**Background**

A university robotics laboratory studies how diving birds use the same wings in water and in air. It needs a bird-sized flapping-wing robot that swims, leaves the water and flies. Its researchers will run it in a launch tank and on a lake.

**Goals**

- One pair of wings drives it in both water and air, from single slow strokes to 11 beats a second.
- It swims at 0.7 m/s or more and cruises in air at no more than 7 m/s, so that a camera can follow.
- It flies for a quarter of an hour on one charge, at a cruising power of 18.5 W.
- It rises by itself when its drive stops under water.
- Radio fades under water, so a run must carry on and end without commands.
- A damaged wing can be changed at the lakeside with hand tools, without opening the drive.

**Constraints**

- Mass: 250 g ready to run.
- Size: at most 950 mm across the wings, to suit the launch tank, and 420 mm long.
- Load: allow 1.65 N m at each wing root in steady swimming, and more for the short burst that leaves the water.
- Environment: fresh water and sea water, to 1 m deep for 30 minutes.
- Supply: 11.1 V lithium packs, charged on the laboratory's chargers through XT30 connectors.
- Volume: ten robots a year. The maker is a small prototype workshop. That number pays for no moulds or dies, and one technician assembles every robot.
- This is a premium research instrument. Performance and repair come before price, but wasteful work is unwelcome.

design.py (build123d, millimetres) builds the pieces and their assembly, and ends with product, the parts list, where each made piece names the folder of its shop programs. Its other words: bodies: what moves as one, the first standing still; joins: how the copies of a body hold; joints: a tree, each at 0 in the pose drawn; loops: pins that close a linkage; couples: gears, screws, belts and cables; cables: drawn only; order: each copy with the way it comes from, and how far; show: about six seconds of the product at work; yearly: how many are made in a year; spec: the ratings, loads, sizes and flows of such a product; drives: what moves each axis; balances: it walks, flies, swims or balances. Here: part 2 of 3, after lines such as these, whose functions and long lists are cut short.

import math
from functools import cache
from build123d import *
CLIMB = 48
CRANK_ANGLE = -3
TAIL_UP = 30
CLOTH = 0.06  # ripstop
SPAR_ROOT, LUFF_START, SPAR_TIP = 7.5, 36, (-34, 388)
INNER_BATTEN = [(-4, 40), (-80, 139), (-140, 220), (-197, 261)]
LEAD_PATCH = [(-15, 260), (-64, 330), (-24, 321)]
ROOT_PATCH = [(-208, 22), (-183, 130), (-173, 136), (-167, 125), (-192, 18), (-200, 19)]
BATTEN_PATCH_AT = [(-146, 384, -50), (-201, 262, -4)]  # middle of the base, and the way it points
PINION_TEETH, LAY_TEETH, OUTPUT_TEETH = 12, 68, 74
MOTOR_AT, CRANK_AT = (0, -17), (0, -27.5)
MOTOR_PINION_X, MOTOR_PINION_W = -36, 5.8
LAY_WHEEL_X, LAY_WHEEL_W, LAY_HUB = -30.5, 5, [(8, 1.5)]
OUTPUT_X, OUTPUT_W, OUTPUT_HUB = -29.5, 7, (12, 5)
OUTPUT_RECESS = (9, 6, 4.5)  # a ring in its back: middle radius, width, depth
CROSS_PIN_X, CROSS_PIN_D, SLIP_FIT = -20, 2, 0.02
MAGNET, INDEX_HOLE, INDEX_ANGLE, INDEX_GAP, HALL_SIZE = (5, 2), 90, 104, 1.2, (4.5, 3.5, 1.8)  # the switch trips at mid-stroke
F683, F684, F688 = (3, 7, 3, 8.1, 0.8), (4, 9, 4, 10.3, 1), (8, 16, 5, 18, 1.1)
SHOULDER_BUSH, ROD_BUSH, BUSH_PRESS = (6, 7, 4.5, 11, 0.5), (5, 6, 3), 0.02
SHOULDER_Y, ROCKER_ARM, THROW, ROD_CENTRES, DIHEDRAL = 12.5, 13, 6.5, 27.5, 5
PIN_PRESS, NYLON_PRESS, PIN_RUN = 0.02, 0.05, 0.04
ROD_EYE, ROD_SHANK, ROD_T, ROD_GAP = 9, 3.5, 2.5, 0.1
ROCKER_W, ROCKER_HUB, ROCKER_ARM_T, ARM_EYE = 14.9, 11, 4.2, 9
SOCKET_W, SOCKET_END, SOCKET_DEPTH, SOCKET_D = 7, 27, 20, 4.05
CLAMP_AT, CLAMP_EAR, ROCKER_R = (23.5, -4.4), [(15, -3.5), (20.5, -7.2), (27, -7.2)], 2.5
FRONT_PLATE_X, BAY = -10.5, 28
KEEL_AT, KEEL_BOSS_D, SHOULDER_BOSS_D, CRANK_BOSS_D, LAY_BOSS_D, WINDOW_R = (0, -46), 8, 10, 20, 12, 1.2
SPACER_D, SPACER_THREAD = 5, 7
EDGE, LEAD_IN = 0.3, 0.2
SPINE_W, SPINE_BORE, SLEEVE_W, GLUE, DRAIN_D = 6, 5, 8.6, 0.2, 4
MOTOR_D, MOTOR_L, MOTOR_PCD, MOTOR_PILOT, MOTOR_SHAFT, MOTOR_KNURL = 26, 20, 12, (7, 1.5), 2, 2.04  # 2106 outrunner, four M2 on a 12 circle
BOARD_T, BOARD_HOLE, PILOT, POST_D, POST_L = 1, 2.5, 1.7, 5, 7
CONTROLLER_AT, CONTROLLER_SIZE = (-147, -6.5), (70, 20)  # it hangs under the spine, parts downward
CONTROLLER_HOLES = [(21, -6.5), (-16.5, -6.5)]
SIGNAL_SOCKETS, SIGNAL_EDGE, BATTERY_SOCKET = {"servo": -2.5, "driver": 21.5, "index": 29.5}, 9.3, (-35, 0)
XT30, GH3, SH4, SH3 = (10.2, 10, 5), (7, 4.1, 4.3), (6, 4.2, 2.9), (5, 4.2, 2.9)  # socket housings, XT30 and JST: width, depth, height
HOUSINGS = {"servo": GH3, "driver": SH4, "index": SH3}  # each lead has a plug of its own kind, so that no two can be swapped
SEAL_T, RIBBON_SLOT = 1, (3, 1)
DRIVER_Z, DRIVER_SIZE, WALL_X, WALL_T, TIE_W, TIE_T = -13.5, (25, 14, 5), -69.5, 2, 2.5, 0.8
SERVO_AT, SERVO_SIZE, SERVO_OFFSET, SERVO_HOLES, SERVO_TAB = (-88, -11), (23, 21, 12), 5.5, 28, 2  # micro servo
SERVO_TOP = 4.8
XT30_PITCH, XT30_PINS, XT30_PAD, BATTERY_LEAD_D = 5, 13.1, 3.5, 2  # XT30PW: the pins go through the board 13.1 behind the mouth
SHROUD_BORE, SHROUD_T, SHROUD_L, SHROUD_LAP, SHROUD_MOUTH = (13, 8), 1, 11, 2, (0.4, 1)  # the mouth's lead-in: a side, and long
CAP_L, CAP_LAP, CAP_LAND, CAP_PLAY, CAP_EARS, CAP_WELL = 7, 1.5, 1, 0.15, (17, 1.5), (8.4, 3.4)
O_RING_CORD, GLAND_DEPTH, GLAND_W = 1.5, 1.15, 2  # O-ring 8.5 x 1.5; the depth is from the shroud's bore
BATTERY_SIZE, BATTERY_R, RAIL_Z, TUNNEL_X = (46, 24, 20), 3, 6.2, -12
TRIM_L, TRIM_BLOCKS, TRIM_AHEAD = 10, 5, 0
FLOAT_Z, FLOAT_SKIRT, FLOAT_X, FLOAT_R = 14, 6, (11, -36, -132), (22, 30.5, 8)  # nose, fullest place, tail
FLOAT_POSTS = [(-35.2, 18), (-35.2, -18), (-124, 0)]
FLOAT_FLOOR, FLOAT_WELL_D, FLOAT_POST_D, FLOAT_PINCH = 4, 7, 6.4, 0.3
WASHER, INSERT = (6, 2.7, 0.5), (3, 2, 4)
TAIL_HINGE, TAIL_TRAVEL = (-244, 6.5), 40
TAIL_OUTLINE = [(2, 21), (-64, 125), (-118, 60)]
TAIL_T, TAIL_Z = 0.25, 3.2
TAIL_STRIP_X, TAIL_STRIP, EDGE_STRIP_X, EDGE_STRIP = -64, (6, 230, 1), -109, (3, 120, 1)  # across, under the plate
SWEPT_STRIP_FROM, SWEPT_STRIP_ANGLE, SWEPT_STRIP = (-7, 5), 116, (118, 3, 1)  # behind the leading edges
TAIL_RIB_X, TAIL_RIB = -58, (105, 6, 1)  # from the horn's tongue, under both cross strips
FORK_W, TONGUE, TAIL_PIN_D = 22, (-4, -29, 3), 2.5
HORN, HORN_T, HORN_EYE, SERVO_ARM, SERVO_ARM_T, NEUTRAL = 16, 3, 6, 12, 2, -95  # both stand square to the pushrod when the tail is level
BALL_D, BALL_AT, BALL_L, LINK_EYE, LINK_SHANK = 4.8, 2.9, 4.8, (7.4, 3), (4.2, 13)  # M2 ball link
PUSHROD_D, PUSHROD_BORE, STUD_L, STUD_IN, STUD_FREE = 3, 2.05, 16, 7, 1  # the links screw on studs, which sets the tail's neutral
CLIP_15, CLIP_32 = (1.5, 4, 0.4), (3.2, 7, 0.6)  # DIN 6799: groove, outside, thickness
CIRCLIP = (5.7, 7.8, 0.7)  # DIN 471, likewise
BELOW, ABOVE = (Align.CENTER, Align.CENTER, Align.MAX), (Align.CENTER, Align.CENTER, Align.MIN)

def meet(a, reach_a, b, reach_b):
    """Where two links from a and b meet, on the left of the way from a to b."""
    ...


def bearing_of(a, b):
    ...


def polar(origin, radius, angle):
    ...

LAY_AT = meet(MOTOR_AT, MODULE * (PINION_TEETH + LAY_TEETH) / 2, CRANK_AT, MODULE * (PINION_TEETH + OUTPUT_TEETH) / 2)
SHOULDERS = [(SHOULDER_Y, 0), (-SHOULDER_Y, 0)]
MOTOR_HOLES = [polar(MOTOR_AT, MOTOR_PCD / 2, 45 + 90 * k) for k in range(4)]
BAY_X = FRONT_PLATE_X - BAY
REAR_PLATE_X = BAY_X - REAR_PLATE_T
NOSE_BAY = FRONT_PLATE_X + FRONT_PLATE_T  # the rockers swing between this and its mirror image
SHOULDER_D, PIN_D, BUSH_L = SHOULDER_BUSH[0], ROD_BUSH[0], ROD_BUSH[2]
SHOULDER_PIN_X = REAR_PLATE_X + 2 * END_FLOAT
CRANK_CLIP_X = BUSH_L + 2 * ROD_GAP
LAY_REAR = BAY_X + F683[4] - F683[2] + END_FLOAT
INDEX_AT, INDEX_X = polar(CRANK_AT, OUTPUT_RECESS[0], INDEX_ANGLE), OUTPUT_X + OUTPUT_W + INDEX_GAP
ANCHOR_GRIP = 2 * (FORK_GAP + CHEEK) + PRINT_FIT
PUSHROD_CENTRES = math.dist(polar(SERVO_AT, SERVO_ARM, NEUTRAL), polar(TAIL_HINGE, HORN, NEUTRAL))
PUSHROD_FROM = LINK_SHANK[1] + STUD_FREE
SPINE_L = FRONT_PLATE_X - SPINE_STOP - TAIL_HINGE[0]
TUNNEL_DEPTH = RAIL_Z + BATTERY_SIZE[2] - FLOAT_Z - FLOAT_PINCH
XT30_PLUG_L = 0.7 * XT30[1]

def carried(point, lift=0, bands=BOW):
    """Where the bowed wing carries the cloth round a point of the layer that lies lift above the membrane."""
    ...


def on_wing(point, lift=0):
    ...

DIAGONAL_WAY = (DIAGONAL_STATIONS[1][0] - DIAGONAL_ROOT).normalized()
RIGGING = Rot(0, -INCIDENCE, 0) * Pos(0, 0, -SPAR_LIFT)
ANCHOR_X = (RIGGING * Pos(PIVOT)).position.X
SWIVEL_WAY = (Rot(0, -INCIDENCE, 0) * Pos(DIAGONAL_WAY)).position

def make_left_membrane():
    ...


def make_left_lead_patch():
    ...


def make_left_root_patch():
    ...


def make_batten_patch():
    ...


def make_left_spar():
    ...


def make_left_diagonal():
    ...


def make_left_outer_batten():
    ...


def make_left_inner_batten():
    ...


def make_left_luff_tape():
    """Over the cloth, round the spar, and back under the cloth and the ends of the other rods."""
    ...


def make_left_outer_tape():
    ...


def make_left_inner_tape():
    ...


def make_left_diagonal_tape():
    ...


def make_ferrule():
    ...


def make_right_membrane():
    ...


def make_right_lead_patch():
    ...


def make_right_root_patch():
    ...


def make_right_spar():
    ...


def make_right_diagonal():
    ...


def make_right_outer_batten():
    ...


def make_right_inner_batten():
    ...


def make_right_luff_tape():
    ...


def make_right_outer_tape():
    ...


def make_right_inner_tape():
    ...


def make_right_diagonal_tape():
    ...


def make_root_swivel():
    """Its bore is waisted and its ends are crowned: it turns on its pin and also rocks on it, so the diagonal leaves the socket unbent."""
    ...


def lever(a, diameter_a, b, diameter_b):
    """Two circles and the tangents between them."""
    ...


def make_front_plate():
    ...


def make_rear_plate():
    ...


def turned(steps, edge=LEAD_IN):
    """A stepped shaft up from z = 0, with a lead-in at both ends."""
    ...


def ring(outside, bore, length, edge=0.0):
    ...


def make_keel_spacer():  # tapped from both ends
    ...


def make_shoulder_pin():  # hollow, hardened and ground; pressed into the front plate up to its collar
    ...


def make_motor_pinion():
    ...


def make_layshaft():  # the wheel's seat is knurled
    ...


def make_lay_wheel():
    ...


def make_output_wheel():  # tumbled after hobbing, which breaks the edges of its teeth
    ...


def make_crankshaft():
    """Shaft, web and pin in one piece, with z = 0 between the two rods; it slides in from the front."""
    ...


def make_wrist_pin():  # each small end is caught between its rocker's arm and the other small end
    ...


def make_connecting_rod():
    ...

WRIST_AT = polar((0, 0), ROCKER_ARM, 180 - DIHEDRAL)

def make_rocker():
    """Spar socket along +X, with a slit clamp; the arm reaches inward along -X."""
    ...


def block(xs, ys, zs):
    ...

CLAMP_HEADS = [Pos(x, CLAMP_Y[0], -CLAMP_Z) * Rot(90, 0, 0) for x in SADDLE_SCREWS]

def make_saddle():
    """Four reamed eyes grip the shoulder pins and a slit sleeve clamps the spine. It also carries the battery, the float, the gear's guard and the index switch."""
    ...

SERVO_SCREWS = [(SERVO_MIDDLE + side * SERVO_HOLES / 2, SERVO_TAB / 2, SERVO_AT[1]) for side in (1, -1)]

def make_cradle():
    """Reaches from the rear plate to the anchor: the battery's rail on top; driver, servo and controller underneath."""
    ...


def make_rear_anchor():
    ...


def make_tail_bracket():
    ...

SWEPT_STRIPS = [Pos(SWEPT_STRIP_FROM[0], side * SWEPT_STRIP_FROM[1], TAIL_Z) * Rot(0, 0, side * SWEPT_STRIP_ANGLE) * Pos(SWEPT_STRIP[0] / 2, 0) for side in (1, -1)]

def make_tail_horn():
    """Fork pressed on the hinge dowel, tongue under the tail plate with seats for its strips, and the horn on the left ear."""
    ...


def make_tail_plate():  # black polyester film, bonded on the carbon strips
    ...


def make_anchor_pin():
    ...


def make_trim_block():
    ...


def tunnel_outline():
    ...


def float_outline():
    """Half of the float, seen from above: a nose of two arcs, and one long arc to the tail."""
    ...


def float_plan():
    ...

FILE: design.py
def make_float():  # pared until the flooded robot just rises, so that it comes up when its drive stops
    with BuildPart() as foam:
        revolve(Pos(0, 0, FLOAT_SKIRT) * float_outline(), Axis((0, 0, FLOAT_SKIRT), (1, 0, 0)), 180)
        extrude(float_plan(), FLOAT_SKIRT, dir=(0, 0, 1))
        extrude(tunnel_outline(), TUNNEL_DEPTH, dir=(0, 0, 1), mode=Mode.SUBTRACT)
        with Locations(*[(*at, FLOAT_FLOOR) for at in FLOAT_POSTS]):
            Cylinder(FLOAT_WELL_D / 2, FLOAT_R[1] + FLOAT_SKIRT, align=ABOVE, mode=Mode.SUBTRACT)
            Cylinder(BOARD_HOLE / 2, FLOAT_FLOOR, align=BELOW, mode=Mode.SUBTRACT)
    return foam.part


def make_controller_board():  # radio and processor, inertial sensor, regulators, fuse and shunt, dipped in silicone once tested
    with BuildPart() as board:
        with BuildSketch():
            RectangleRounded(*CONTROLLER_SIZE, 2)
            with Locations(*CONTROLLER_HOLES):
                Circle(BOARD_HOLE / 2, mode=Mode.SUBTRACT)
        extrude(amount=BOARD_T)
    return board.part


def oval(grown, z):
    """The shroud's bore at that height, grown by so much a side."""
    with BuildSketch(Plane.XY.offset(z)) as section:
        SlotOverall(*(size + 2 * grown for size in SHROUD_BORE))
    return section.sketch


def make_battery_shroud():
    """It laps over the XT30 socket and forks over the board's edge, which it butts on at z = 0."""
    flare, lead_in = SHROUD_MOUTH
    with BuildPart() as shroud:
        extrude(oval(SHROUD_T, -SHROUD_LAP), SHROUD_LAP + SHROUD_L)
        extrude(oval(0, 0), SHROUD_L, mode=Mode.SUBTRACT)
        mouth = shroud.faces().sort_by(Axis.Z)[-1]
        chamfer(mouth.inner_wires()[0].edges(), flare, lead_in, reference=mouth)
        with BuildSketch():
            Rectangle(XT30[0] + GLUE, XT30[2] + GLUE)
            with Locations((0, -(XT30[2] + BOARD_T) / 2)):
                Rectangle(CONTROLLER_SIZE[1], BOARD_T + GLUE)
        extrude(amount=-SHROUD_LAP, mode=Mode.SUBTRACT)
        chamfer([e for e in shroud.edges().filter_by(GeomType.LINE).group_by(Axis.Z)[0] if abs(e.center().Y) < SHROUD_BORE[1] / 2], EDGE)
    return shroud.part


def make_battery_plug_cap():
    """It seats on the XT30 plug's back at z = 0, with a well round the solder cups, the O-ring's groove, and two ears to pull it by."""
    plug_back = Rot(-90, 0, 0) * Pos(0, XT30_PLUG_L, -XT30[2] / 2) * plug(XT30).faces().sort_by(Axis.Y)[0]
    with BuildPart() as cap:
        extrude(oval(-CAP_PLAY, -CAP_LAP), CAP_LAP + CAP_LAND)
        extrude(oval(-GLAND_DEPTH, CAP_LAND), GLAND_W)
        extrude(oval(-CAP_PLAY, CAP_LAND + GLAND_W), CAP_L - CAP_LAND - GLAND_W)
        with BuildSketch(Plane.XY.offset(CAP_L)):
            SlotOverall(CAP_EARS[0], SHROUD_BORE[1] - 2 * CAP_PLAY)
        extrude(amount=-CAP_EARS[1])
        with BuildSketch():
            offset(plug_back, GLUE / 2, kind=Kind.INTERSECTION)
        extrude(amount=-CAP_LAP, mode=Mode.SUBTRACT)
        with BuildSketch():
            SlotOverall(*CAP_WELL)
        extrude(amount=CAP_L, mode=Mode.SUBTRACT)
        chamfer(cap.edges().group_by(Axis.Z)[0], LEAD_IN)
    return cap.part


# ---------------------------------------------------------------- bought parts

def make_spine():
    with BuildPart() as tube:
        with BuildSketch():
            Rectangle(SPINE_W, SPINE_W)
            Circle(SPINE_BORE / 2, mode=Mode.SUBTRACT)
        extrude(amount=SPINE_L)
    return tube.part


def make_pushrod():
    return ring(PUSHROD_D, PUSHROD_BORE, PUSHROD_CENTRES - 2 * PUSHROD_FROM)


def make_link_ball():
    with BuildPart() as ball:
        with Locations((0, 0, BALL_AT)):
            Sphere(BALL_D / 2)
        Cylinder(BALL_D / 3, BALL_AT, align=ABOVE)
        split(bisect_by=Plane.XY.offset(BALL_L), keep=Keep.BOTTOM)
        Hole(1.02)
    return ball.part


def make_link_socket():
    """About its ball, with the shank along +X."""
    with BuildPart() as link:
        Cylinder(LINK_EYE[0] / 2, LINK_EYE[1])
        with Locations(Plane.YZ.offset(LINK_SHANK[1])):
            Cylinder(LINK_SHANK[0] / 2, LINK_SHANK[1] - BALL_D / 2 - 0.8, align=BELOW)
            Cylinder(1, STUD_IN + 1, align=BELOW, mode=Mode.SUBTRACT)  # M2
        Sphere((BALL_D + PIN_RUN) / 2, mode=Mode.SUBTRACT)
    return link.part


def bush(bore, outside, length, flange=0, flange_t=0):
    with BuildPart() as part:
        add(ring(outside + BUSH_PRESS, bore, length, LEAD_IN / 2))
        if flange:
            add(ring(flange, bore, flange_t))
        chamfer(part.edges().filter_by(GeomType.CIRCLE).group_by(SortBy.RADIUS)[0], LEAD_IN)
    return part.part


def carbon_strip(size):
    with BuildPart() as strip:
        Box(*size, align=BELOW)
    return strip.part


def race_d(size):
    return size[0] + 0.3 * (size[1] - size[0])


def inner_ring(size):
    with BuildPart() as inner:
        add(ring(race_d(size), size[0], size[2]))
        chamfer(inner.edges().filter_by(GeomType.CIRCLE).group_by(SortBy.RADIUS)[0], size[0] / 40)
    return inner.part


def outer_ring(size):
    _, outside, width, flange, flange_t = size
    with BuildPart() as outer:
        add(ring(outside, race_d(size) + 0.3, width, 0.15))
        add(ring(flange, race_d(size) + 0.3, flange_t))
    return outer.part


MOTOR_SHAFT_L = MOTOR_PINION_X + MOTOR_PINION_W - REAR_PLATE_X


def make_motor_stator():
    """It stands on a square pad, which keeps it off the crank's rear bearing."""
    with BuildPart() as stator:
        with Locations((0, 0, -0.5)):
            Cylinder(MOTOR_D / 2, 3, align=BELOW)
        chamfer(stator.edges().filter_by(GeomType.CIRCLE).sort_by(Axis.Z)[-1], 0.5)
        with BuildSketch():
            RectangleRounded(MOTOR_PCD + 1, MOTOR_PCD + 1, 2)
        extrude(amount=-0.5)
        add(turned([(MOTOR_PILOT[0] - SLIP_FIT, MOTOR_PILOT[1] + 1)]).moved(Pos(0, 0, -1)))
        with Locations((0, 0, -3.5)):
            Cylinder(3.5, 1.5, align=BELOW)
        with BuildSketch(Plane.XY.offset(-5)):
            Circle(6)
            with PolarLocations(7.9, 12):
                RectangleRounded(5, 2.8, 1)
        extrude(amount=-11)
        Hole(MOTOR_SHAFT / 2 + 0.53)
        with PolarLocations(MOTOR_PCD / 2, 4, 45):
            Cylinder(1, 3.5, align=BELOW, mode=Mode.SUBTRACT)  # M2
    return stator.part


def make_motor_rotor():
    with BuildPart() as rotor:
        with Locations((0, 0, -MOTOR_L)):
            Cylinder(MOTOR_D / 2, MOTOR_L - 4.2, align=ABOVE)
            chamfer(rotor.edges().filter_by(GeomType.CIRCLE).sort_by(Axis.Z)[0], 1.5)
            with PolarLocations(7.5, 6):
                Hole(2.2)
        Cylinder(MOTOR_D / 2 - 2.2, MOTOR_L - 3, align=BELOW, mode=Mode.SUBTRACT)
        with Locations((0, 0, -MOTOR_L)):
            Cylinder(MOTOR_SHAFT / 2 + 0.5, MOTOR_L + MOTOR_SHAFT_L - MOTOR_PINION_W, align=ABOVE)
        with Locations((0, 0, MOTOR_SHAFT_L)):
            Cylinder(MOTOR_KNURL / 2, MOTOR_PINION_W, align=BELOW)
    return rotor.part


def make_cross_pin():
    """Slotted, and pressing on its hole."""
    with BuildPart() as pin:
        add(ring(CROSS_PIN_D + 0.06, 0.6 * CROSS_PIN_D, OUTPUT_HUB[0], LEAD_IN))
        Box(CROSS_PIN_D, 0.2, OUTPUT_HUB[0], align=(Align.MIN, Align.CENTER, Align.MIN), mode=Mode.SUBTRACT)
    return pin.part


def make_magnet():
    return turned([MAGNET])


def make_servo_case():
    """About its output axis, Z, with the top of the case at z = 0."""
    length, height, width = SERVO_SIZE
    with BuildPart() as case:
        with BuildSketch():
            with Locations((-SERVO_OFFSET, 0)):
                RectangleRounded(length, width, 1)
        extrude(amount=-height)
        with BuildSketch(Plane.XY.offset(-SERVO_TOP)):
            with Locations((-SERVO_OFFSET, 0)):
                RectangleRounded(SERVO_HOLES + 4.5, width - 1, 1)
                with GridLocations(SERVO_HOLES, 1, 2, 1):
                    Circle(1.2, mode=Mode.SUBTRACT)
        extrude(amount=SERVO_TAB / 2, both=True)
        with BuildSketch():
            Circle(width / 2 - 0.5)
            with Locations((-6, 0)):
                Circle(2.8)
        extrude(amount=3.5)
        Cylinder(2.35, 4, align=ABOVE, mode=Mode.SUBTRACT)
    return case.part


SERVO_ARM_TOP = FORK_W / 2 - SERVO_TOP


def make_servo_arm():
    with BuildPart() as arm:
        Cylinder(2.3, SERVO_ARM_TOP, align=ABOVE)
        extrude(Pos(0, 0, SERVO_ARM_TOP) * lever((0, 0), 7, (SERVO_ARM, 0), 5), SERVO_ARM_T, dir=(0, 0, -1))
        with Locations((SERVO_ARM, 0)):
            Hole(1)  # M2
    return arm.part


def potted(size, radius):
    with BuildPart() as unit:
        Box(*size, align=ABOVE)
        fillet(unit.edges(), radius)
    return unit.part


def make_battery():
    with BuildPart() as pack:
        with BuildSketch():
            RectangleRounded(*BATTERY_SIZE[:2], BATTERY_R)
        extrude(amount=BATTERY_SIZE[2])
        fillet(pack.edges().group_by(Axis.Z)[0] + pack.edges().group_by(Axis.Z)[-1], 1)
    return pack.part


def make_motor_driver():
    return potted(DRIVER_SIZE, 1.2)


def make_index_switch():
    return potted(HALL_SIZE, 0.4)


def make_driver_tie():
    """A cable tie round the driver and its wall, with its head at the side."""
    width, depth = DRIVER_SIZE[0], DRIVER_SIZE[2] + WALL_T
    with BuildPart() as tie:
        with BuildSketch():
            RectangleRounded(depth + 2 * TIE_T, width + 2 * TIE_T, TIE_T + 0.1)
            Rectangle(depth, width, mode=Mode.SUBTRACT)
        extrude(amount=TIE_W / 2, both=True)
        with Locations((0, width / 2 + TIE_T)):
            Box(3.5, 2.4, TIE_W + 1.5, align=(Align.CENTER, Align.MIN, Align.CENTER))
    return tie.part


def keyed_nose(size, tight=0.0):
    width, depth, height = size
    with BuildPart() as nose:
        with Locations((0, 0, height / 2)):
            Box(width - 1.4 + tight, 0.6 * depth, height - 1.2, align=(Align.CENTER, Align.MIN, Align.CENTER))
        chamfer(nose.edges().filter_by(Axis.Y).group_by(Axis.X)[0], height / 6)
    return nose.part


def socket(size):
    """On the board at z = 0, its mouth toward -Y."""
    with BuildPart() as housing:
        Box(*size, align=(Align.CENTER, Align.MIN, Align.MIN))
        add(keyed_nose(size), mode=Mode.SUBTRACT)
    return housing.part


def plug(size):
    width, depth, height = size
    with BuildPart() as housing:
        with Locations((0, 0, height / 2)):
            Box(width, 0.7 * depth, height - 0.3, align=(Align.CENTER, Align.MAX, Align.CENTER))
        chamfer(housing.edges().filter_by(Axis.Y), height / 8)
        add(keyed_nose(size, 0.04))
    return housing.part


def plug_seal(size):
    """Silicone over a mated signal plug, from the socket's solder tails to the wires."""
    width, depth, height = size
    edge, back = SIGNAL_EDGE - CONTROLLER_SIZE[1] / 2, -0.7 * depth - SEAL_T
    with BuildPart() as seal:
        add(block((-width / 2 - SEAL_T, width / 2 + SEAL_T), (back, depth + SEAL_T), (-BOARD_T, height + SEAL_T)))
        fillet(seal.edges().group_by(Axis.Z)[-1], SEAL_T)
        add([block((-width, width), (edge, 2 * depth), (-BOARD_T, 0)), block((-width / 2, width / 2), (0, depth), (0, height)), plug(size)], mode=Mode.SUBTRACT)
        with BuildSketch(Plane.XZ):
            with Locations((0, height / 2)):
                SlotOverall(*RIBBON_SLOT)  # where the wires lie
        extrude(amount=-back, mode=Mode.SUBTRACT)
    return seal.part


def make_battery_o_ring():
    """As it lies in the cap's oval groove, before the shroud squeezes it."""
    path = oval(O_RING_CORD / 2 - GLAND_DEPTH, 0).wire()
    with BuildPart() as o_ring:
        with BuildSketch(Plane(path @ 0, (0, 0, 1), path % 0)):
            Circle(O_RING_CORD / 2)
        sweep(path=path)
    return o_ring.part


def make_battery_plug_potting():
    """Silicone that fills the cap's well, over the solder cups and on to the leads' insulation."""
    with BuildPart() as potting:
        with BuildSketch():
            SlotOverall(*CAP_WELL)
            with GridLocations(XT30_PITCH, 1, 2, 1):
                Circle(BATTERY_LEAD_D / 2, mode=Mode.SUBTRACT)
        extrude(amount=CAP_L)
    return potting.part


def make_battery_socket_potting():
    """Silicone over the socket, from the shroud to beyond the pins' pads."""
    width, depth, height = XT30
    with BuildPart() as potting:
        add(block((-width / 2 - SEAL_T, width / 2 + SEAL_T), (SHROUD_LAP, XT30_PINS + XT30_PAD / 2 + SEAL_T), (0, height + SEAL_T)))
        fillet([e for e in potting.edges().group_by(Axis.Z)[-1] if e.center().Y > SHROUD_LAP + SEAL_T], SEAL_T)
        add(block((-width / 2, width / 2), (0, depth), (0, height)), mode=Mode.SUBTRACT)
    return potting.part


def make_battery_pin_potting():
    """Silicone over the socket's two clipped pins, on the back of the board."""
    with BuildPart() as potting:
        Box(XT30_PITCH + XT30_PAD + 2 * SEAL_T, XT30_PAD + 2 * SEAL_T, 2 * SEAL_T, align=BELOW)
        fillet(potting.edges().group_by(Axis.Z)[0], SEAL_T)
    return potting.part


def screw(diameter, length, head, head_h, crown, drive, point=0.0):
    """drive: across the flats of a hexagon socket, or None for a cross recess."""
    with BuildPart() as part:
        Cylinder(diameter / 2, length, align=BELOW)
        tip = part.edges().filter_by(GeomType.CIRCLE).sort_by(Axis.Z)[0]
        if point:
            chamfer(tip, point / 2, point, reference=part.faces().sort_by(Axis.Z)[0])
        else:
            chamfer(tip, 0.12 * diameter)
        Cylinder(head / 2, head_h, align=ABOVE)
        fillet(part.edges().filter_by(GeomType.CIRCLE).sort_by(Axis.Z)[-1], crown)
        with BuildSketch(Plane.XY.offset(head_h)):
            if drive:
                RegularPolygon(drive / 2, 6, major_radius=False)
            else:
                Rectangle(diameter, diameter / 4)
                Rectangle(diameter / 4, diameter)
        extrude(amount=-0.55 * head_h, mode=Mode.SUBTRACT)
    return part.part


def hanging(outside, bore, length):
    """A threaded insert or rod, down from z = 0."""
    with BuildPart() as part:
        Cylinder(outside / 2, length, align=BELOW)
        if bore:
            Hole(bore / 2)
    return part.part


def nut(diameter, flats, height):
    with BuildPart() as part:
        with BuildSketch():
            RegularPolygon(flats / 2, 6, major_radius=False)
        extrude(amount=height)
        Hole(diameter / 2)
    return part.part


def make_circlip():
    groove, outside, thick = CIRCLIP
    with BuildPart() as clip:
        with BuildSketch():
            Circle(outside / 2)
            with Locations((outside / 2, 1.4), (outside / 2, -1.4)):
                Circle(1.3)
                Circle(0.55, mode=Mode.SUBTRACT)
            Circle(groove / 2, mode=Mode.SUBTRACT)
            Rectangle(outside, 0.6, align=(Align.MIN, Align.CENTER), mode=Mode.SUBTRACT)
        extrude(amount=thick)
    return clip.part


def e_clip(size):
    groove, outside, thick = size
    with BuildPart() as clip:
        with BuildSketch():
            Circle(outside / 2)
            Circle(groove / 2, mode=Mode.SUBTRACT)
            Rectangle(outside, 0.85 * groove, align=(Align.MIN, Align.CENTER), mode=Mode.SUBTRACT)
        extrude(amount=thick)
    return clip.part


# ---------------------------------------------------------------- where everything sits

PITCH = Rot(0, -CLIMB, 0)
TAIL_ON_BODY = Pos(TAIL_HINGE[0], 0, TAIL_HINGE[1]) * Rot(0, TAIL_UP, 0)
BODY = Pos(0, 0, -(PITCH * TAIL_ON_BODY * Pos(TAIL_OUTLINE[-1][0], 0, TAIL_Z)).position.Z) * PITCH
TAIL = BODY * TAIL_ON_BODY
OVER, ABOUT_TURN, ABEAM = Rot(180, 0, 0), Rot(0, 0, 180), Rot(-90, 0, 0)  # ABEAM points a piece's Z to the left


def axial(x, at=(0, 0), turn=0):
    """For a piece whose Z runs forward from x, through the point at of the cage."""
    return Plane.YZ.offset(x).location * Pos(at) * Rot(0, 0, turn)


def meshed(centre, turn, count, other, other_count):
    """The turn at which the other gear shows a gap to this one's tooth."""
    way = bearing_of(centre, other)
    return way + 180 + ((way - turn) * count + 180) / other_count


def wrist_for(crank_pin):
    """The left wrist pin; the right one is its mirror image for the mirrored crank pin."""
    return meet(crank_pin, ROD_CENTRES, SHOULDERS[0], ROCKER_ARM)


def stroke_at(crank_angle):
    return bearing_of(SHOULDERS[0], wrist_for(polar(CRANK_AT, THROW, crank_angle))) % 360 - 180 + DIHEDRAL


LAY_TURN = meshed(CRANK_AT, CRANK_ANGLE, OUTPUT_TEETH, LAY_AT, PINION_TEETH)
MOTOR_TURN = meshed(LAY_AT, LAY_TURN, LAY_TEETH, MOTOR_AT, PINION_TEETH)
STROKE = [extreme(stroke_at(angle) for angle in range(360)) for extreme in (min, max)]
MOTOR = BODY * axial(REAR_PLATE_X, MOTOR_AT)
CRANK = BODY * axial(0, CRANK_AT, CRANK_ANGLE)

# Left, then right; the right linkage is the left one turned about the upright axis
SIDES = ("Left", "Right")
HANDS = [BODY, BODY * ABOUT_TURN]
CRANK_ANGLES = [CRANK_ANGLE, 180 - CRANK_ANGLE]
CRANK_PINS = [polar(CRANK_AT, THROW, angle) for angle in CRANK_ANGLES]
LIFTS = [stroke_at(angle) for angle in CRANK_ANGLES]
ROCKERS = [hand * axial(0, SHOULDERS[0], lift) for hand, lift in zip(HANDS, LIFTS)]
RODS = [hand * axial(ROD_GAP, pin, bearing_of(pin, wrist_for(pin))) for hand, pin in zip(HANDS, CRANK_PINS)]
ROOTS = [BODY * Pos(0, side * SHOULDER_Y, 0) * Rot(side * lift, 0, 0) for side, lift in zip((1, -1), LIFTS)]
WINGS = [root * RIGGING for root in ROOTS]
SWIVEL_RISE = math.degrees(math.atan2(SWIVEL_WAY.Z, SWIVEL_WAY.Y))
SWIVELS = [root * Pos(ANCHOR_X, 0, 0) * Rot(rise, 0, 0) for root, rise in zip(ROOTS, (SWIVEL_RISE, 180 - SWIVEL_RISE))]


def handed(place, side):
    """A place on the left wing, or its counterpart on the right one."""
    plane, flip = Plane(place), lambda v: Vector(v.X, -v.Y if side else v.Y, v.Z)
    return WINGS[side] * Plane(flip(plane.origin), flip(plane.x_dir), flip(plane.z_dir)).location


def patch_normal(corners):
    return Plane(carried([sum(c) / len(corners) for c in zip(*corners)])).z_dir


def patch_places(corners, side):
    """A patch under the membrane, and its twin on top."""
    return [WINGS[side], handed(Pos(patch_normal(corners) * (2 * CLOTH + 0.02)), side)]


BATTEN_PATCHES = [handed(on_wing((x, y), lift) * Rot(0, 0, turn), side) for side in (0, 1) for lift in (-CLOTH, CLOTH) for x, y, turn in BATTEN_PATCH_AT]

# Flanged bearings and bushes, each from its flange inward
LAY_BEARINGS, CRANK_BEARINGS = ([BODY * axial(BAY_X + rear[4], at) * OVER, BODY * axial(FRONT_PLATE_X - front[4], at)] for rear, front, at in ((F683, F683, LAY_AT), (F684, F688, CRANK_AT)))
SHOULDER_BUSHES = [rocker * end * Pos(0, 0, -ROCKER_W / 2 - SHOULDER_BUSH[4]) for rocker in ROCKERS for end in (Rot(), OVER)]

CONTROLLER = BODY * Pos(CONTROLLER_AT[0], 0, CONTROLLER_AT[1]) * OVER
SIGNAL_PORTS = {name: CONTROLLER * Pos(x, SIGNAL_EDGE, BOARD_T) * ABOUT_TURN for name, x in SIGNAL_SOCKETS.items()}
BATTERY_PORT = CONTROLLER * Pos(*BATTERY_SOCKET, BOARD_T) * Rot(0, 0, -90)
SHROUD = BATTERY_PORT * Pos(0, 0, XT30[2] / 2) * Rot(90, 0, 0)
PLUG_CAP = SHROUD * Pos(0, 0, XT30_PLUG_L)
FLOAT_TOPS = [BODY * Pos(*at, FLOAT_Z) for at in FLOAT_POSTS]
BATTERY_REAR = TUNNEL_X - TRIM_AHEAD * TRIM_L - BATTERY_SIZE[0]
TRIMS_X = [TUNNEL_X - (k + 0.5) * TRIM_L - BATTERY_SIZE[0] * (k >= TRIM_AHEAD) for k in range(TRIM_BLOCKS)]

def link_eyes(tail_up):
    """The centres of the servo's ball and the horn's, as (x, z)."""
    horn = polar(TAIL_HINGE, HORN, NEUTRAL - tail_up)
    return meet(SERVO_AT, SERVO_ARM, horn, PUSHROD_CENTRES), horn


def servo_turn(tail_up):
    return NEUTRAL - bearing_of(SERVO_AT, link_eyes(tail_up)[0])


def abeam(point, y, bearing=0):
    """For a piece whose Z points left from y, through the point (x, z)."""
    return BODY * Pos(point[0], y, point[1]) * ABEAM * Rot(0, 0, -bearing)


LINK_EYES = link_eyes(TAIL_UP)
BALLS = [abeam(eye, FORK_W / 2) for eye in LINK_EYES]
LINKS = [abeam(a, FORK_W / 2 + BALL_AT, bearing_of(a, b)) for a, b in (LINK_EYES, LINK_EYES[::-1])]
SERVO = abeam(SERVO_AT, SERVO_TOP)

ANCHOR_PINS = [BODY * axial(ANCHOR_X, at, 90) for at in SHOULDERS]
CLIPS = [pin * end * Pos(0, 0, ANCHOR_GRIP / 2) for pin in ANCHOR_PINS for end in (Rot(), OVER)]

if __name__ == "__main__":
    shoulder_pin, shoulder_bush, circlip = make_shoulder_pin(), bush(*SHOULDER_BUSH), make_circlip()
    rocker, wrist_pin, rod, rod_bush = make_rocker(), make_wrist_pin(), make_connecting_rod(), bush(*ROD_BUSH)
    swivel, batten_patch, ferrule, anchor_pin = make_root_swivel(), make_batten_patch(), make_ferrule(), make_anchor_pin()
    left_lead, left_root, right_lead, right_root = make_left_lead_patch(), make_left_root_patch(), make_right_lead_patch(), make_right_root_patch()
    ball, link, stud, swept_strip = make_link_ball(), make_link_socket(), hanging(2, 0, STUD_L), carbon_strip(SWEPT_STRIP)
    small_inner, small_outer, washer, insert, trim_block = inner_ring(F683), outer_ring(F683), ring(*WASHER), hanging(*INSERT), make_trim_block()
    frame_screw, float_screw, clip = screw(3, 6, 5.7, 1.65, 1.4, 2), screw(2, 8, 4, 1.6, 0.8, None), e_clip(CLIP_15)
    motor_screw, clamp_screw, horn_screw = (screw(2, length, 3.8, 2, 0.2, 1.5) for length in (6, 8, 10))
    tapping_screw, long_tapping_screw = (screw(2.2, length, 4.2, 1.83, 0.8, None, 1.76) for length in (6.5, 9.5))
    assembly = Compound(children=[
        BODY * axial(REAR_PLATE_X) * make_rear_plate(),  # Rear plate-1
        BODY * axial(FRONT_PLATE_X) * make_front_plate(),  # Front plate-1
        BODY * axial(BAY_X, KEEL_AT) * make_keel_spacer(),  # Keel spacer-1
        *[BODY * axial(SHOULDER_PIN_X, at) * shoulder_pin for at in SHOULDERS],  # Shoulder pin
        *[BODY * place * frame_screw for place in (axial(NOSE_BAY, KEEL_AT), *(axial(REAR_PLATE_X, at) * OVER for at in (KEEL_AT, *SHOULDERS)))],  # Frame screw
        *[BODY * axial(-NOSE_BAY, at, -90) * circlip for at in SHOULDERS],  # Shoulder circlip
        *[place * shoulder_bush for place in SHOULDER_BUSHES],  # Shoulder bush
        *[place * small_outer for place in LAY_BEARINGS],  # Bearing outer ring
        *[place * small_inner for place in LAY_BEARINGS],  # Bearing inner ring
        CRANK_BEARINGS[0] * outer_ring(F684),  # Crank bearing outer ring-1
        CRANK_BEARINGS[0] * inner_ring(F684),  # Crank bearing inner ring-1
        CRANK_BEARINGS[1] * outer_ring(F688),  # Main bearing outer ring-1
        CRANK_BEARINGS[1] * inner_ring(F688),  # Main bearing inner ring-1
        MOTOR * make_motor_stator(),  # Motor stator-1
        MOTOR * make_motor_rotor(),  # Motor rotor-1
        *[BODY * axial(BAY_X, at) * motor_screw for at in MOTOR_HOLES],  # Motor screw
        BODY * axial(MOTOR_PINION_X, MOTOR_AT, MOTOR_TURN) * make_motor_pinion(),  # Motor pinion-1
        BODY * axial(LAY_REAR, LAY_AT, LAY_TURN) * make_layshaft(),  # Layshaft-1
        BODY * axial(LAY_WHEEL_X, LAY_AT, LAY_TURN) * OVER * make_lay_wheel(),  # Lay wheel-1
        CRANK * make_crankshaft(),  # Crankshaft-1
        CRANK * Pos(0, 0, OUTPUT_X) * make_output_wheel(),  # Output wheel-1
        CRANK * Pos(0, OUTPUT_HUB[0] / 2, CROSS_PIN_X) * Rot(90, 0, 0) * make_cross_pin(),  # Cross pin-1
        CRANK * Pos(*polar((0, 0), OUTPUT_RECESS[0], INDEX_HOLE), OUTPUT_X + OUTPUT_W - MAGNET[1]) * make_magnet(),  # Index magnet-1
        BODY * axial(INDEX_X, INDEX_AT) * make_index_switch(),  # Index switch-1
        CRANK * Pos(THROW, 0, CRANK_CLIP_X) * ABOUT_TURN * e_clip(CLIP_32),  # Crank clip-1
        *[place * Pos(0, 0, (BUSH_L - ROD_T) / 2) * rod for place in RODS],  # Connecting rod
        *[place * Pos(x, 0, 0) * rod_bush for place in RODS for x in (0, ROD_CENTRES)],  # Rod bush
        *[place * rocker for place in ROCKERS],  # Rocker
        *[place * Pos(*WRIST_AT, ROCKER_W / 2) * OVER * wrist_pin for place in ROCKERS],  # Wrist pin
        *[place * Pos(*CLAMP_AT, SOCKET_W / 2) * clamp_screw for place in ROCKERS],  # Clamp screw
        *[place * axial(SPAR_ROOT) * ferrule for place in ROCKERS],  # Ferrule
        WINGS[0] * make_left_membrane(),  # Left membrane-1
        WINGS[0] * make_left_spar(),  # Left spar-1
        WINGS[0] * make_left_diagonal(),  # Left diagonal-1
        WINGS[0] * make_left_outer_batten(),  # Left outer batten-1
        WINGS[0] * make_left_inner_batten(),  # Left inner batten-1
        WINGS[0] * make_left_luff_tape(),  # Left luff tape-1
        WINGS[0] * make_left_diagonal_tape(),  # Left diagonal tape-1
        WINGS[0] * make_left_outer_tape(),  # Left outer tape-1
        WINGS[0] * make_left_inner_tape(),  # Left inner tape-1
        *[place * left_lead for place in patch_places(LEAD_PATCH, 0)],  # Left lead patch
        *[place * left_root for place in patch_places(ROOT_PATCH, 0)],  # Left root patch
        WINGS[1] * make_right_membrane(),  # Right membrane-1
        WINGS[1] * make_right_spar(),  # Right spar-1
        WINGS[1] * make_right_diagonal(),  # Right diagonal-1
        WINGS[1] * make_right_outer_batten(),  # Right outer batten-1
        WINGS[1] * make_right_inner_batten(),  # Right inner batten-1
        WINGS[1] * make_right_luff_tape(),  # Right luff tape-1
        WINGS[1] * make_right_diagonal_tape(),  # Right diagonal tape-1
        WINGS[1] * make_right_outer_tape(),  # Right outer tape-1
        WINGS[1] * make_right_inner_tape(),  # Right inner tape-1
        *[place * right_lead for place in patch_places(LEAD_PATCH, 1)],  # Right lead patch
        *[place * right_root for place in patch_places(ROOT_PATCH, 1)],  # Right root patch
        *[place * batten_patch for place in BATTEN_PATCHES],  # Batten patch
        *[place * swivel for place in SWIVELS],  # Root swivel
        BODY * axial(TAIL_HINGE[0]) * make_spine(),  # Spine-1
        BODY * make_saddle(),  # Saddle-1
        *[BODY * place * long_tapping_screw for place in CLAMP_HEADS],  # Collar screw
        BODY * make_cradle(),  # Cradle-1
        BODY * Pos(BATTERY_REAR + BATTERY_SIZE[0] / 2, 0, RAIL_Z) * make_battery(),  # Battery-1
        *[BODY * Pos(x, 0, RAIL_Z) * trim_block for x in TRIMS_X],  # Trim block
        BODY * Pos(0, 0, FLOAT_Z) * make_float(),  # Float-1
        *[place * insert for place in FLOAT_TOPS],  # Float insert
        *[place * Pos(0, 0, FLOAT_FLOOR) * washer for place in FLOAT_TOPS],  # Float washer
        *[place * Pos(0, 0, FLOAT_FLOOR + WASHER[2]) * float_screw for place in FLOAT_TOPS],  # Float screw
        CONTROLLER * make_controller_board(),  # Controller board-1
        *[CONTROLLER * Pos(*at, BOARD_T) * tapping_screw for at in CONTROLLER_HOLES],  # Board screw
        SIGNAL_PORTS["index"] * socket(HOUSINGS["index"]),  # Signal socket-1
        SIGNAL_PORTS["index"] * plug(HOUSINGS["index"]),  # Signal plug-1
        SIGNAL_PORTS["index"] * plug_seal(HOUSINGS["index"]),  # Plug seal-1
        SIGNAL_PORTS["driver"] * socket(HOUSINGS["driver"]),  # Driver socket-1
        SIGNAL_PORTS["driver"] * plug(HOUSINGS["driver"]),  # Driver plug-1
        SIGNAL_PORTS["driver"] * plug_seal(HOUSINGS["driver"]),  # Driver plug seal-1
        SIGNAL_PORTS["servo"] * socket(HOUSINGS["servo"]),  # Servo socket-1
        SIGNAL_PORTS["servo"] * plug(HOUSINGS["servo"]),  # Servo plug-1
        SIGNAL_PORTS["servo"] * plug_seal(HOUSINGS["servo"]),  # Servo plug seal-1
        BATTERY_PORT * socket(XT30),  # Battery socket-1
        BATTERY_PORT * plug(XT30),  # Battery plug-1
        BATTERY_PORT * make_battery_socket_potting(),  # Battery socket potting-1
        BATTERY_PORT * Pos(0, XT30_PINS, -BOARD_T) * make_battery_pin_potting(),  # Battery pin potting-1
        SHROUD * make_battery_shroud(),  # Battery shroud-1
        PLUG_CAP * make_battery_plug_cap(),  # Battery plug cap-1
        PLUG_CAP * make_battery_plug_potting(),  # Battery plug potting-1
        PLUG_CAP * Pos(0, 0, CAP_LAND + GLAND_W / 2) * make_battery_o_ring(),  # Battery O-ring-1
        BODY * axial(WALL_X, (0, DRIVER_Z)) * make_motor_driver(),  # Motor driver-1
        BODY * Pos(WALL_X + (DRIVER_SIZE[2] - WALL_T) / 2, 0, DRIVER_Z) * make_driver_tie(),  # Driver tie-1
        SERVO * make_servo_case(),  # Servo case-1
        abeam(SERVO_AT, SERVO_TOP, bearing_of(SERVO_AT, LINK_EYES[0])) * make_servo_arm(),  # Servo arm-1
        *[BODY * Pos(at) * ABEAM * tapping_screw for at in SERVO_SCREWS],  # Servo screw
        BODY * Pos(ANCHOR_X, 0, 0) * make_rear_anchor(),  # Rear anchor-1
        *[place * anchor_pin for place in ANCHOR_PINS],  # Anchor pin
        *[place * clip for place in CLIPS],  # Pin clip
        BODY * Pos(TAIL_HINGE[0], 0, 0) * make_tail_bracket(),  # Tail bracket-1
        abeam(TAIL_HINGE, -FORK_W / 2) * turned([(TAIL_PIN_D, FORK_W)], 0.25),  # Tail pin-1
        TAIL * make_tail_horn(),  # Tail horn-1
        TAIL * Pos(0, 0, TAIL_Z) * make_tail_plate(),  # Tail plate-1
        TAIL * Pos(TAIL_STRIP_X, 0, TAIL_Z) * carbon_strip(TAIL_STRIP),  # Tail strip-1
        TAIL * Pos(EDGE_STRIP_X, 0, TAIL_Z) * carbon_strip(EDGE_STRIP),  # Edge strip-1
        *[TAIL * place * swept_strip for place in SWEPT_STRIPS],  # Swept strip
        TAIL * Pos(TAIL_RIB_X, 0, TAIL_Z - TAIL_STRIP[2]) * carbon_strip(TAIL_RIB),  # Tail rib-1
        LINKS[0] * axial(PUSHROD_FROM) * make_pushrod(),  # Pushrod-1
        *[place * axial(LINK_SHANK[1] - STUD_IN + STUD_L) * stud for place in LINKS],  # Link stud
        *[place * link for place in LINKS],  # Link socket
        *[place * ball for place in BALLS],  # Link ball
        BALLS[0] * Pos(0, 0, BALL_L) * clamp_screw,  # Arm screw-1
        BALLS[1] * Pos(0, 0, BALL_L) * horn_screw,  # Horn screw-1
        BALLS[1] * Pos(0, 0, -HORN_T) * OVER * nut(2, 4, 1.6),  # Horn nut-1
    ])


# ---------------------------------------------------------------- the product

def spot(x=0, y=0, z=0, place=BODY):
    return [round(v, 3) for v in (place * Pos(x, y, z)).position]


def way(x=0, y=0, z=0, place=BODY):
    return [round(v, 5) for v in ((place * Pos(x, y, z)).position - place.position).normalized()]


def copies(name, *numbers):
    return [f"{name}-{number}" for number in numbers or (1,)]


def made(names, material, finish, **more):
    return {name: {"folder": name.lower().replace(" ", "_"), "material": material, "finish": finish, **more} for name in names}


def tapped(d, pitch, *holes):
    """holes: each from its mouth to the end of its thread."""
    return [{"male": False, "d": d, "pitch": pitch, "from": list(mouth), "to": list(end)} for mouth, end in holes]


def bought(what, material, finish, grams, **more):
    return {"bought": what, "material": material, "finish": finish, "grams": grams, **more}


def carbon(what, grams):
    return bought(f"carbon fibre {what}", "carbon fibre", "black plastic", grams)


def put(what, source=None, travel=20, **more):
    names = [what] if isinstance(what, str) else what
    return {"put": names, **({"from": source, "travel": travel} if source else {}), **more}


def group(name, *steps):
    return {"group": name, "steps": list(steps)}


def bearing(number, name="Bearing"):
    return [f"{name} outer ring-{number}", f"{name} inner ring-{number}"]


def lead(d, colour, *points):
    """points: a place on the body and the way the lead runs there."""
    return {"d": d, "finish": f"{colour} rubber", "through": [["frame", spot(*at), way(*along)] for at, along in points]}


def ribbon(*points):
    """Three thin cores side by side; each point also gives the step from one core to the next."""
    return [lead(0.7, "black", *((Vector(at) + Vector(step) * k, along) for at, along, step in points)) for k in (-1, 0, 1)]


FORE, AFT, PORT, STARBOARD, UP, DOWN = way(x=1), way(x=-1), way(y=1), way(y=-1), way(z=1), way(z=-1)
OUTBOARD = [way(y=1, place=ROOTS[0]), way(y=-1, place=ROOTS[1])]
ANODISED, NYLON, STEEL, TAPE = "#24262a anodised", "#202022 plastic", "stainless steel", "black fabric"
F683_NAME, F684_NAME, F688_NAME = (f"sealed stainless flanged ball bearing {size}" for size in ("F683-2RS 3 x 7 x 3", "F684-2RS 4 x 9 x 4", "F688-2RS 8 x 16 x 5"))
MOTOR_NAME = "brushless outrunner motor 2106 with Hall sensors, 2600 rpm/V, 11.1 V, 9 A, 18 A peak, potted windings, knurled 2 mm shaft end"
SERVO_NAME = "waterproof metal-gear micro servo with aluminium arm, 120 degrees of travel, 7.4 V, 0.46 N m"
LINK_NAME = "ball link M2 with 4.8 mm ball"
TAPED = {"spar": "luff tape", "diagonal": "diagonal tape", "outer batten": "outer tape", "inner batten": "inner tape"}  # each rod of a wing, and its tape


def wing_skin(side):
    name = SIDES[side]
    return [*(f"{name} {part}-1" for part in TAPED.values()), *copies(f"{name} lead patch", 1, 2), *copies(f"{name} root patch", 1, 2), *copies("Batten patch", *range(4 * side + 1, 4 * side + 5))]


def wing_joins(side):
    name, n = SIDES[side], side + 1
    return [*([copy, f"{name} membrane-1", "glue"] for copy in wing_skin(side)), *([f"{name} {rod}-1", f"{name} {its_tape}-1", "glue"] for rod, its_tape in TAPED.items()),
            [f"{name} diagonal-1", f"Root swivel-{n}", "glue"], [f"{name} spar-1", f"Ferrule-{n}", "glue"], [f"Ferrule-{n}", f"Rocker-{n}", "clamp"],
            *([copy, f"Rocker-{n}", "press"] for copy in (f"Wrist pin-{n}", *copies("Shoulder bush", 2 * n - 1, 2 * n))),
            *([copy, f"Connecting rod-{n}", "press"] for copy in copies("Rod bush", 2 * n - 1, 2 * n))]


def wing_steps(side):
    """Each wing is laid up flat on its template, each rocker and rod on the bench."""
    name, n = SIDES[side], side + 1
    normal = lambda place, z: way(z=z, place=handed(place, side))
    facing = lambda corners, z: normal(Plane((0, 0, 0), z_dir=patch_normal(corners)).location, z)
    below, arm_side, hub_side = normal(carried(INNER_BATTEN[1]), -1), way(z=1, place=ROCKERS[side]), way(z=-1, place=ROCKERS[side])
    return [
        group(f"{name} wing", put(f"{name} membrane-1"),
              *(put(f"{name} {patch} patch-{k}", facing(corners, z)) for patch, corners in (("lead", LEAD_PATCH), ("root", ROOT_PATCH)) for k, z in ((1, -1), (2, 1))),
              *(put(f"Batten patch-{4 * side + k + 1}", way(z=-1 if k < 2 else 1, place=BATTEN_PATCHES[4 * side + k])) for k in range(4)),
              *(step for rod in reversed(TAPED) for step in (put(f"{name} {rod}-1", below, 150), put(f"{name} {TAPED[rod]}-1", in_place="wound"))),
              put(f"Ferrule-{n}", way(x=-1, place=ROCKERS[side]), 30),
              put(f"Root swivel-{n}", way(*-DIAGONAL_WAY, place=WINGS[0]) if side == 0 else way(-DIAGONAL_WAY.X, DIAGONAL_WAY.Y, -DIAGONAL_WAY.Z, WINGS[1]))),
        group(f"{name} rocker", put(f"Rocker-{n}"), put(f"Wrist pin-{n}", arm_side), put(f"Shoulder bush-{2 * n - 1}", hub_side), put(f"Shoulder bush-{2 * n}", arm_side)),
        group(f"{name} rod", put(f"Connecting rod-{n}"), put(copies("Rod bush", 2 * n - 1, 2 * n), arm_side))]


def hinge(name, on, moves, at, axis, **more):
    return {"name": name, "type": "hinge", "on": on, "moves": moves, "at": at, "axis": axis, **more}


TAIL_RANGE = [-TAIL_TRAVEL - TAIL_UP, TAIL_TRAVEL - TAIL_UP]
SERVO_DOWN, SERVO_LEVEL, SERVO_UP = (round(servo_turn(angle) - servo_turn(TAIL_UP), 2) for angle in (-TAIL_TRAVEL, 0, TAIL_TRAVEL))
BOARD_FACE, DRIVER_X = CONTROLLER_AT[1] - BOARD_T, WALL_X + DRIVER_SIZE[2] / 2
DRIVER_TOP, DRIVER_BOTTOM = (DRIVER_Z + side * DRIVER_SIZE[1] / 2 for side in (1, -1))
XT30_BACK = (CONTROLLER_AT[0] + BATTERY_SOCKET[0] - XT30_PLUG_L, BOARD_FACE - XT30[2] / 2)
LOOP_X, LOOP_Y, LOOP_Z, LOOP_R = -208, (2.5, 4.4), (-6.5, -9), 6.2  # the battery's leads turn under the anchor, one over the other, with slack to draw the plug
PLUG_BACKS = {name: (CONTROLLER_AT[0] + x, -SIGNAL_EDGE - 0.7 * HOUSINGS[name][1], BOARD_FACE - HOUSINGS[name][2] / 2) for name, x in SIGNAL_SOCKETS.items()}
SOCKETS = [f"{name} socket-1" for name in ("Battery", "Signal", "Driver", "Servo")]
PLUGS = [name.replace("socket", "plug") for name in SOCKETS]
RED, X, Y, Z = "#5a1010", Vector(1, 0, 0), Vector(0, 1, 0), Vector(0, 0, 1)

product = {
    "name": "Flapping-wing swimming and flying robot",
    "yearly": 10,
    "pieces": {
        **made(["Rear plate", "Front plate", "Output wheel"], "aluminium 7075-T6", ANODISED),
        **made(["Rocker", "Connecting rod"], "aluminium 6061-T6", ANODISED),
        **made(["Keel spacer"], "aluminium 6061-T6", ANODISED, threads=tapped(3, 0.5, ((0, 0, 0), (0, 0, SPACER_THREAD)), ((0, 0, BAY), (0, 0, BAY - SPACER_THREAD)))),
        **made(["Crankshaft", "Layshaft", "Wrist pin"], "stainless steel 420", STEEL),
        **made(["Shoulder pin"], "stainless steel 420", STEEL, threads=tapped(3, 0.5, ((0, 0, 0), (0, 0, SPACER_THREAD)))),
        **made(["Motor pinion", "Anchor pin"], "stainless steel 303", STEEL),
        **made(["Saddle", "Cradle", "Rear anchor", "Root swivel", "Tail bracket", "Tail horn"], "PA12", NYLON),
        **made(["Battery shroud", "Battery plug cap"], "resin", "black plastic"),
        **made(["Left membrane", "Right membrane"], "fabric", "#fbf1e8 fabric"),
        **made(["Left lead patch", "Right lead patch", "Left root patch", "Right root patch", "Batten patch"], "fabric", TAPE),
        **made(["Lay wheel"], "acetal (POM)", "black plastic"),
        **made(["Tail plate"], "PET", "#141518 plastic"),
        **made(["Trim block"], "foam", "black foam"),
        **made(["Float"], "foam", "white foam"),
        **made(["Controller board"], "FR4", "black plastic"),
        **{f"{side} {part}": carbon(what, grams) for side in SIDES for part, what, grams in zip(TAPED, ("tapered rod 3 to 2 x 383", "rod 0.8 x 389", "rod 1.2 x 353", "rod 0.8 x 291"), (3, 0.3, 0.6, 0.25))},
        **{f"{side} {part}": bought(f"clear self-adhesive sail tape {width} wide", "fabric", "clear", grams, flexible=True)
           for side in SIDES for part, width, grams in zip(TAPED.values(), (25, 10, 10, 10), (0.9, 0.4, 0.35, 0.3))},
        "Ferrule": bought("glass fibre tube 4 x 3 x 28", "glass fibre", "black plastic", 0.3),
        "Spine": carbon("square tube 6 x 6, bore 5, x 232", 5.9),
        "Pushrod": carbon("tube 3 x 2 x 129", 0.8),
        "Tail strip": carbon("strip 6 x 1 x 230", 2.1),
        "Edge strip": carbon("strip 3 x 1 x 120", 0.55),
        "Swept strip": carbon("strip 3 x 1 x 118", 0.55),
        "Tail rib": carbon("strip 6 x 1 x 105", 1),
        "Bearing outer ring": bought(F683_NAME, "stainless steel 420", STEEL, 0.35),
        "Bearing inner ring": bought(F683_NAME, "stainless steel 420", STEEL, 0.15),
        "Crank bearing outer ring": bought(F684_NAME, "stainless steel 420", STEEL, 0.8),
        "Crank bearing inner ring": bought(F684_NAME, "stainless steel 420", STEEL, 0.3),
        "Main bearing outer ring": bought(F688_NAME, "stainless steel 420", STEEL, 2.7),
        "Main bearing inner ring": bought(F688_NAME, "stainless steel 420", STEEL, 1.1),
        "Shoulder bush": bought("flanged polymer plain bush 6 x 7 x 4.5, self-lubricating, for use under water", "PPS-GF40", "black plastic", 0.12),
        "Rod bush": bought("polymer plain bush 5 x 6 x 3, self-lubricating, for use under water", "PPS-GF40", "black plastic", 0.05),
        "Shoulder circlip": bought("circlip DIN 471, 6 x 0.7", "stainless spring steel 301", STEEL, 0.09, flexible=True),
        "Motor stator": bought(MOTOR_NAME, "aluminium", ANODISED, 16, threads=tapped(2, 0.4, *([(y - MOTOR_AT[0], z - MOTOR_AT[1], depth) for depth in (0, -3.5)] for y, z in MOTOR_HOLES))),
        "Motor rotor": bought(MOTOR_NAME, "steel", ANODISED, 12),
        "Cross pin": bought("slotted spring pin ISO 8752, 2 x 12", "stainless spring steel 301", STEEL, 0.2),
        "Index magnet": {"bought": "MAGNET 5x2"},
        "Index switch": bought("Hall switch 3.3 V, open drain, potted, with lead", "PA6", "black plastic", 0.3),
        "Motor driver": bought("brushless motor driver (ESC) for Hall sensors, 3S, 20 A, with telemetry, potted in silicone, with leads", "silicone", "black rubber", 6),
        "Servo case": bought(SERVO_NAME, "PA6", "black plastic", 13),
        "Servo arm": bought(SERVO_NAME, "aluminium", ANODISED, 1, threads=tapped(2, 0.4, [(SERVO_ARM, 0, SERVO_ARM_TOP - depth) for depth in (0, SERVO_ARM_T)])),
        "Link socket": bought(LINK_NAME, "PA6", "black plastic", 0.2, threads=tapped(2, 0.4, [(LINK_SHANK[1] - depth, 0, 0) for depth in (0, STUD_IN + 1)])),
        "Link ball": bought(LINK_NAME, "stainless steel 304", STEEL, 0.35),
        "Battery": bought("lithium-polymer battery 3S 11.1 V 520 mAh 70C with thermistor and a protection circuit that balances the cells and stops charging when any one is full, coated in silicone", "silicone", "black rubber", 45),
        "Driver tie": bought("cable tie 2.5 x 100", "PA6", "black plastic", 0.2, flexible=True),
        "Battery socket": bought("XT30PW-M board connector 30 A", "PA6", "black plastic", 1),
        "Battery plug": bought("XT30U-F plug 30 A", "PA6", "black plastic", 0.9),
        "Battery O-ring": bought("O-ring 8.5 x 1.5, EPDM 70 Shore A", "rubber EPDM", "black rubber", 0.06),
        "Signal socket": bought("JST SH socket SM03B-SRSS-TB, 3 pins", "PA6", "black plastic", 0.1),
        "Signal plug": bought("JST SH plug SHR-03V-S, 3 pins", "PA6", "black plastic", 0.05),
        "Driver socket": bought("JST SH socket SM04B-SRSS-TB, 4 pins", "PA6", "black plastic", 0.12),
        "Driver plug": bought("JST SH plug SHR-04V-S, 4 pins", "PA6", "black plastic", 0.06),
        "Servo socket": bought("JST GH socket SM03B-GHS-TB, 3 pins", "PA6", "black plastic", 0.2),
        "Servo plug": bought("JST GH plug GHR-03V-S, 3 pins", "PA6", "black plastic", 0.1),
        **{name: bought("neutral-cure silicone sealant", "silicone", "black rubber", grams) for name, grams in (
            ("Plug seal", 0.2), ("Driver plug seal", 0.2), ("Servo plug seal", 0.3), ("Battery socket potting", 0.65), ("Battery pin potting", 0.12), ("Battery plug potting", 0.15))},
        "Float insert": {"bought": "INSERT M2x4"},
        # Machine screws, studs and plain nuts are set with threadlocker; the others lock themselves
        **{name: {"bought": size, "material": "stainless steel 304"} for name, size in {
            "Frame screw": "ISO7380 M3x6", "Motor screw": "ISO4762 M2x6", "Clamp screw": "ISO4762 M2x8", "Arm screw": "ISO4762 M2x8", "Horn screw": "ISO4762 M2x10", "Horn nut": "ISO4032 M2",
            "Board screw": "TAPPING 2.2x6.5", "Servo screw": "TAPPING 2.2x6.5", "Collar screw": "TAPPING 2.2x9.5", "Float screw": "ISO7045 M2x8", "Float washer": "ISO7089 M2.5",
            "Link stud": "ROD M2x16", "Tail pin": "ISO2338 2.5x22", "Crank clip": "DIN6799 3.2", "Pin clip": "DIN6799 1.5"}.items()},
    },
    "bodies": {
        "frame": ["Rear plate-1"],
        "rotor": ["Motor rotor-1", "Motor pinion-1"],
        "layshaft": ["Layshaft-1", "Lay wheel-1", *copies("Bearing inner ring", 1, 2)],
        "crank": ["Crankshaft-1", "Output wheel-1", "Cross pin-1", "Index magnet-1", "Crank clip-1", "Crank bearing inner ring-1", "Main bearing inner ring-1"],
        **{f"{name.lower()} rod": [f"Connecting rod-{n}", *copies("Rod bush", 2 * n - 1, 2 * n)] for n, name in enumerate(SIDES, 1)},
        **{f"{name.lower()} wing": [*(f"{part}-{n}" for part in ("Rocker", "Wrist pin", "Clamp screw", "Ferrule", "Root swivel")), *copies("Shoulder bush", 2 * n - 1, 2 * n),
                                    *(f"{name} {part}-1" for part in ("membrane", *TAPED)), *wing_skin(n - 1)] for n, name in enumerate(SIDES, 1)},
        "servo arm": ["Servo arm-1", "Link ball-1", "Arm screw-1"],
        "pushrod": ["Pushrod-1", *copies("Link stud", 1, 2), *copies("Link socket", 1, 2)],
        "tail": ["Tail horn-1", "Tail pin-1", "Tail plate-1", "Tail strip-1", "Edge strip-1", *copies("Swept strip", 1, 2), "Tail rib-1", "Link ball-2", "Horn screw-1", "Horn nut-1"],
    },

    "joins": [
        *([copy, part, "press"] for rings, plate, shaft in (
            (bearing(1), "Rear plate-1", "Layshaft-1"), (bearing(2), "Front plate-1", "Layshaft-1"),
            (bearing(1, "Crank bearing"), "Rear plate-1", "Crankshaft-1"), (bearing(1, "Main bearing"), "Front plate-1", "Crankshaft-1")) for copy, part in zip(rings, (plate, shaft))),
        ["Motor pinion-1", "Motor rotor-1", "press"], ["Lay wheel-1", "Layshaft-1", "press"], ["Cross pin-1", "Crankshaft-1", "press"], ["Cross pin-1", "Output wheel-1", "press"],
        ["Index magnet-1", "Output wheel-1", "glue"], ["Index switch-1", "Saddle-1", "glue"],
        *([pin, part, "press"] for pin in copies("Shoulder pin", 1, 2) for part in ("Front plate-1", "Saddle-1")),
        *wing_joins(0), *wing_joins(1),
        ["Saddle-1", "Spine-1", "clamp"], *([part, "Spine-1", "glue"] for part in ("Cradle-1", "Rear anchor-1", "Tail bracket-1")),
        *([f"Float insert-{n}", part, "press"] for n, part in enumerate(("Saddle-1", "Saddle-1", "Cradle-1"), 1)),
        *(["Driver tie-1", part, "tie"] for part in ("Motor driver-1", "Cradle-1")),
        *([part, "Controller board-1", "solder"] for part in SOCKETS),
        # The plugs hold by friction and pull out by hand; the servo's has a latch too
        *([*pair, "press"] for pair in zip(PLUGS, SOCKETS)),
        # Epoxy fills these laps all round. The battery is plugged in dry, with silicone grease on its O-ring
        *(["Battery shroud-1", part, "glue"] for part in ("Battery socket-1", "Controller board-1")), ["Battery plug cap-1", "Battery plug-1", "glue"],
        *([f"Battery {part} potting-1", "Controller board-1", "glue"] for part in ("socket", "pin")),  # neutral-cure (alkoxy) silicone, which bonds to the board's dip
        *([strip, part, "glue"] for strip in ("Tail strip-1", "Edge strip-1") for part in ("Tail plate-1", "Tail rib-1")),
        *([strip, part, "glue"] for strip in copies("Swept strip", 1, 2) for part in ("Tail plate-1", "Tail horn-1")),
        *([part, "Tail horn-1", "glue"] for part in ("Tail rib-1", "Tail plate-1")), ["Tail pin-1", "Tail horn-1", "press"],
        *([stud_copy, "Pushrod-1", "glue"] for stud_copy in copies("Link stud", 1, 2)),
    ],
    "joints": [
        hinge("crank", "frame", "crank", spot(NOSE_BAY, *CRANK_AT), FORE),
        hinge("layshaft", "frame", "layshaft", spot(LAY_WHEEL_X, *LAY_AT), FORE),
        hinge("motor", "frame", "rotor", spot(REAR_PLATE_X, *MOTOR_AT), FORE),
        *(hinge(f"{name.lower()} shoulder", "frame", f"{name.lower()} wing", spot(place=ROOTS[k]), (FORE, AFT)[k], range=[round(end - LIFTS[k], 1) for end in STROKE]) for k, name in enumerate(SIDES)),
        *(hinge(f"{name.lower()} big end", "crank", f"{name.lower()} rod", spot(z=BUSH_L / 2, place=RODS[k]), FORE) for k, name in enumerate(SIDES)),
        hinge("servo", "frame", "servo arm", spot(place=SERVO), PORT, range=[SERVO_DOWN, SERVO_UP]),
        hinge("pushrod", "servo arm", "pushrod", spot(place=LINKS[0]), PORT),
        hinge("tail", "frame", "tail", spot(place=TAIL), PORT, range=TAIL_RANGE),
    ],
    "loops": [
        *({"between": [f"{name.lower()} rod", f"{name.lower()} wing"], "at": spot(ROD_CENTRES, 0, BUSH_L / 2, RODS[k]), "axis": FORE} for k, name in enumerate(SIDES)),
        {"between": ["pushrod", "tail"], "at": spot(place=LINKS[1]), "axis": PORT},
    ],
    "couples": [
        {"follows": "layshaft", "drive": "crank", "ratio": -OUTPUT_TEETH / PINION_TEETH, "between": ["Layshaft-1", "Output wheel-1"]},
        {"follows": "motor", "drive": "layshaft", "ratio": -LAY_TEETH / PINION_TEETH, "between": ["Motor pinion-1", "Lay wheel-1"]},
    ],
    "drives": [
        {"joint": "crank", "by": ["Motor stator-1", "Motor rotor-1"], "rated": 0.92, "peak": 1.9, "speed": 3960},  # 3.67 mN m per A over 0.5 A idle, 34.9 : 1, 85 %; 11 beats a second
        {"joint": "servo", "by": ["Servo case-1", "Servo arm-1"], "rated": 0.2, "peak": 0.46, "speed": 600},  # the linkage gives the tail 1.3 to 2 times this
    ],
    "balances": True,
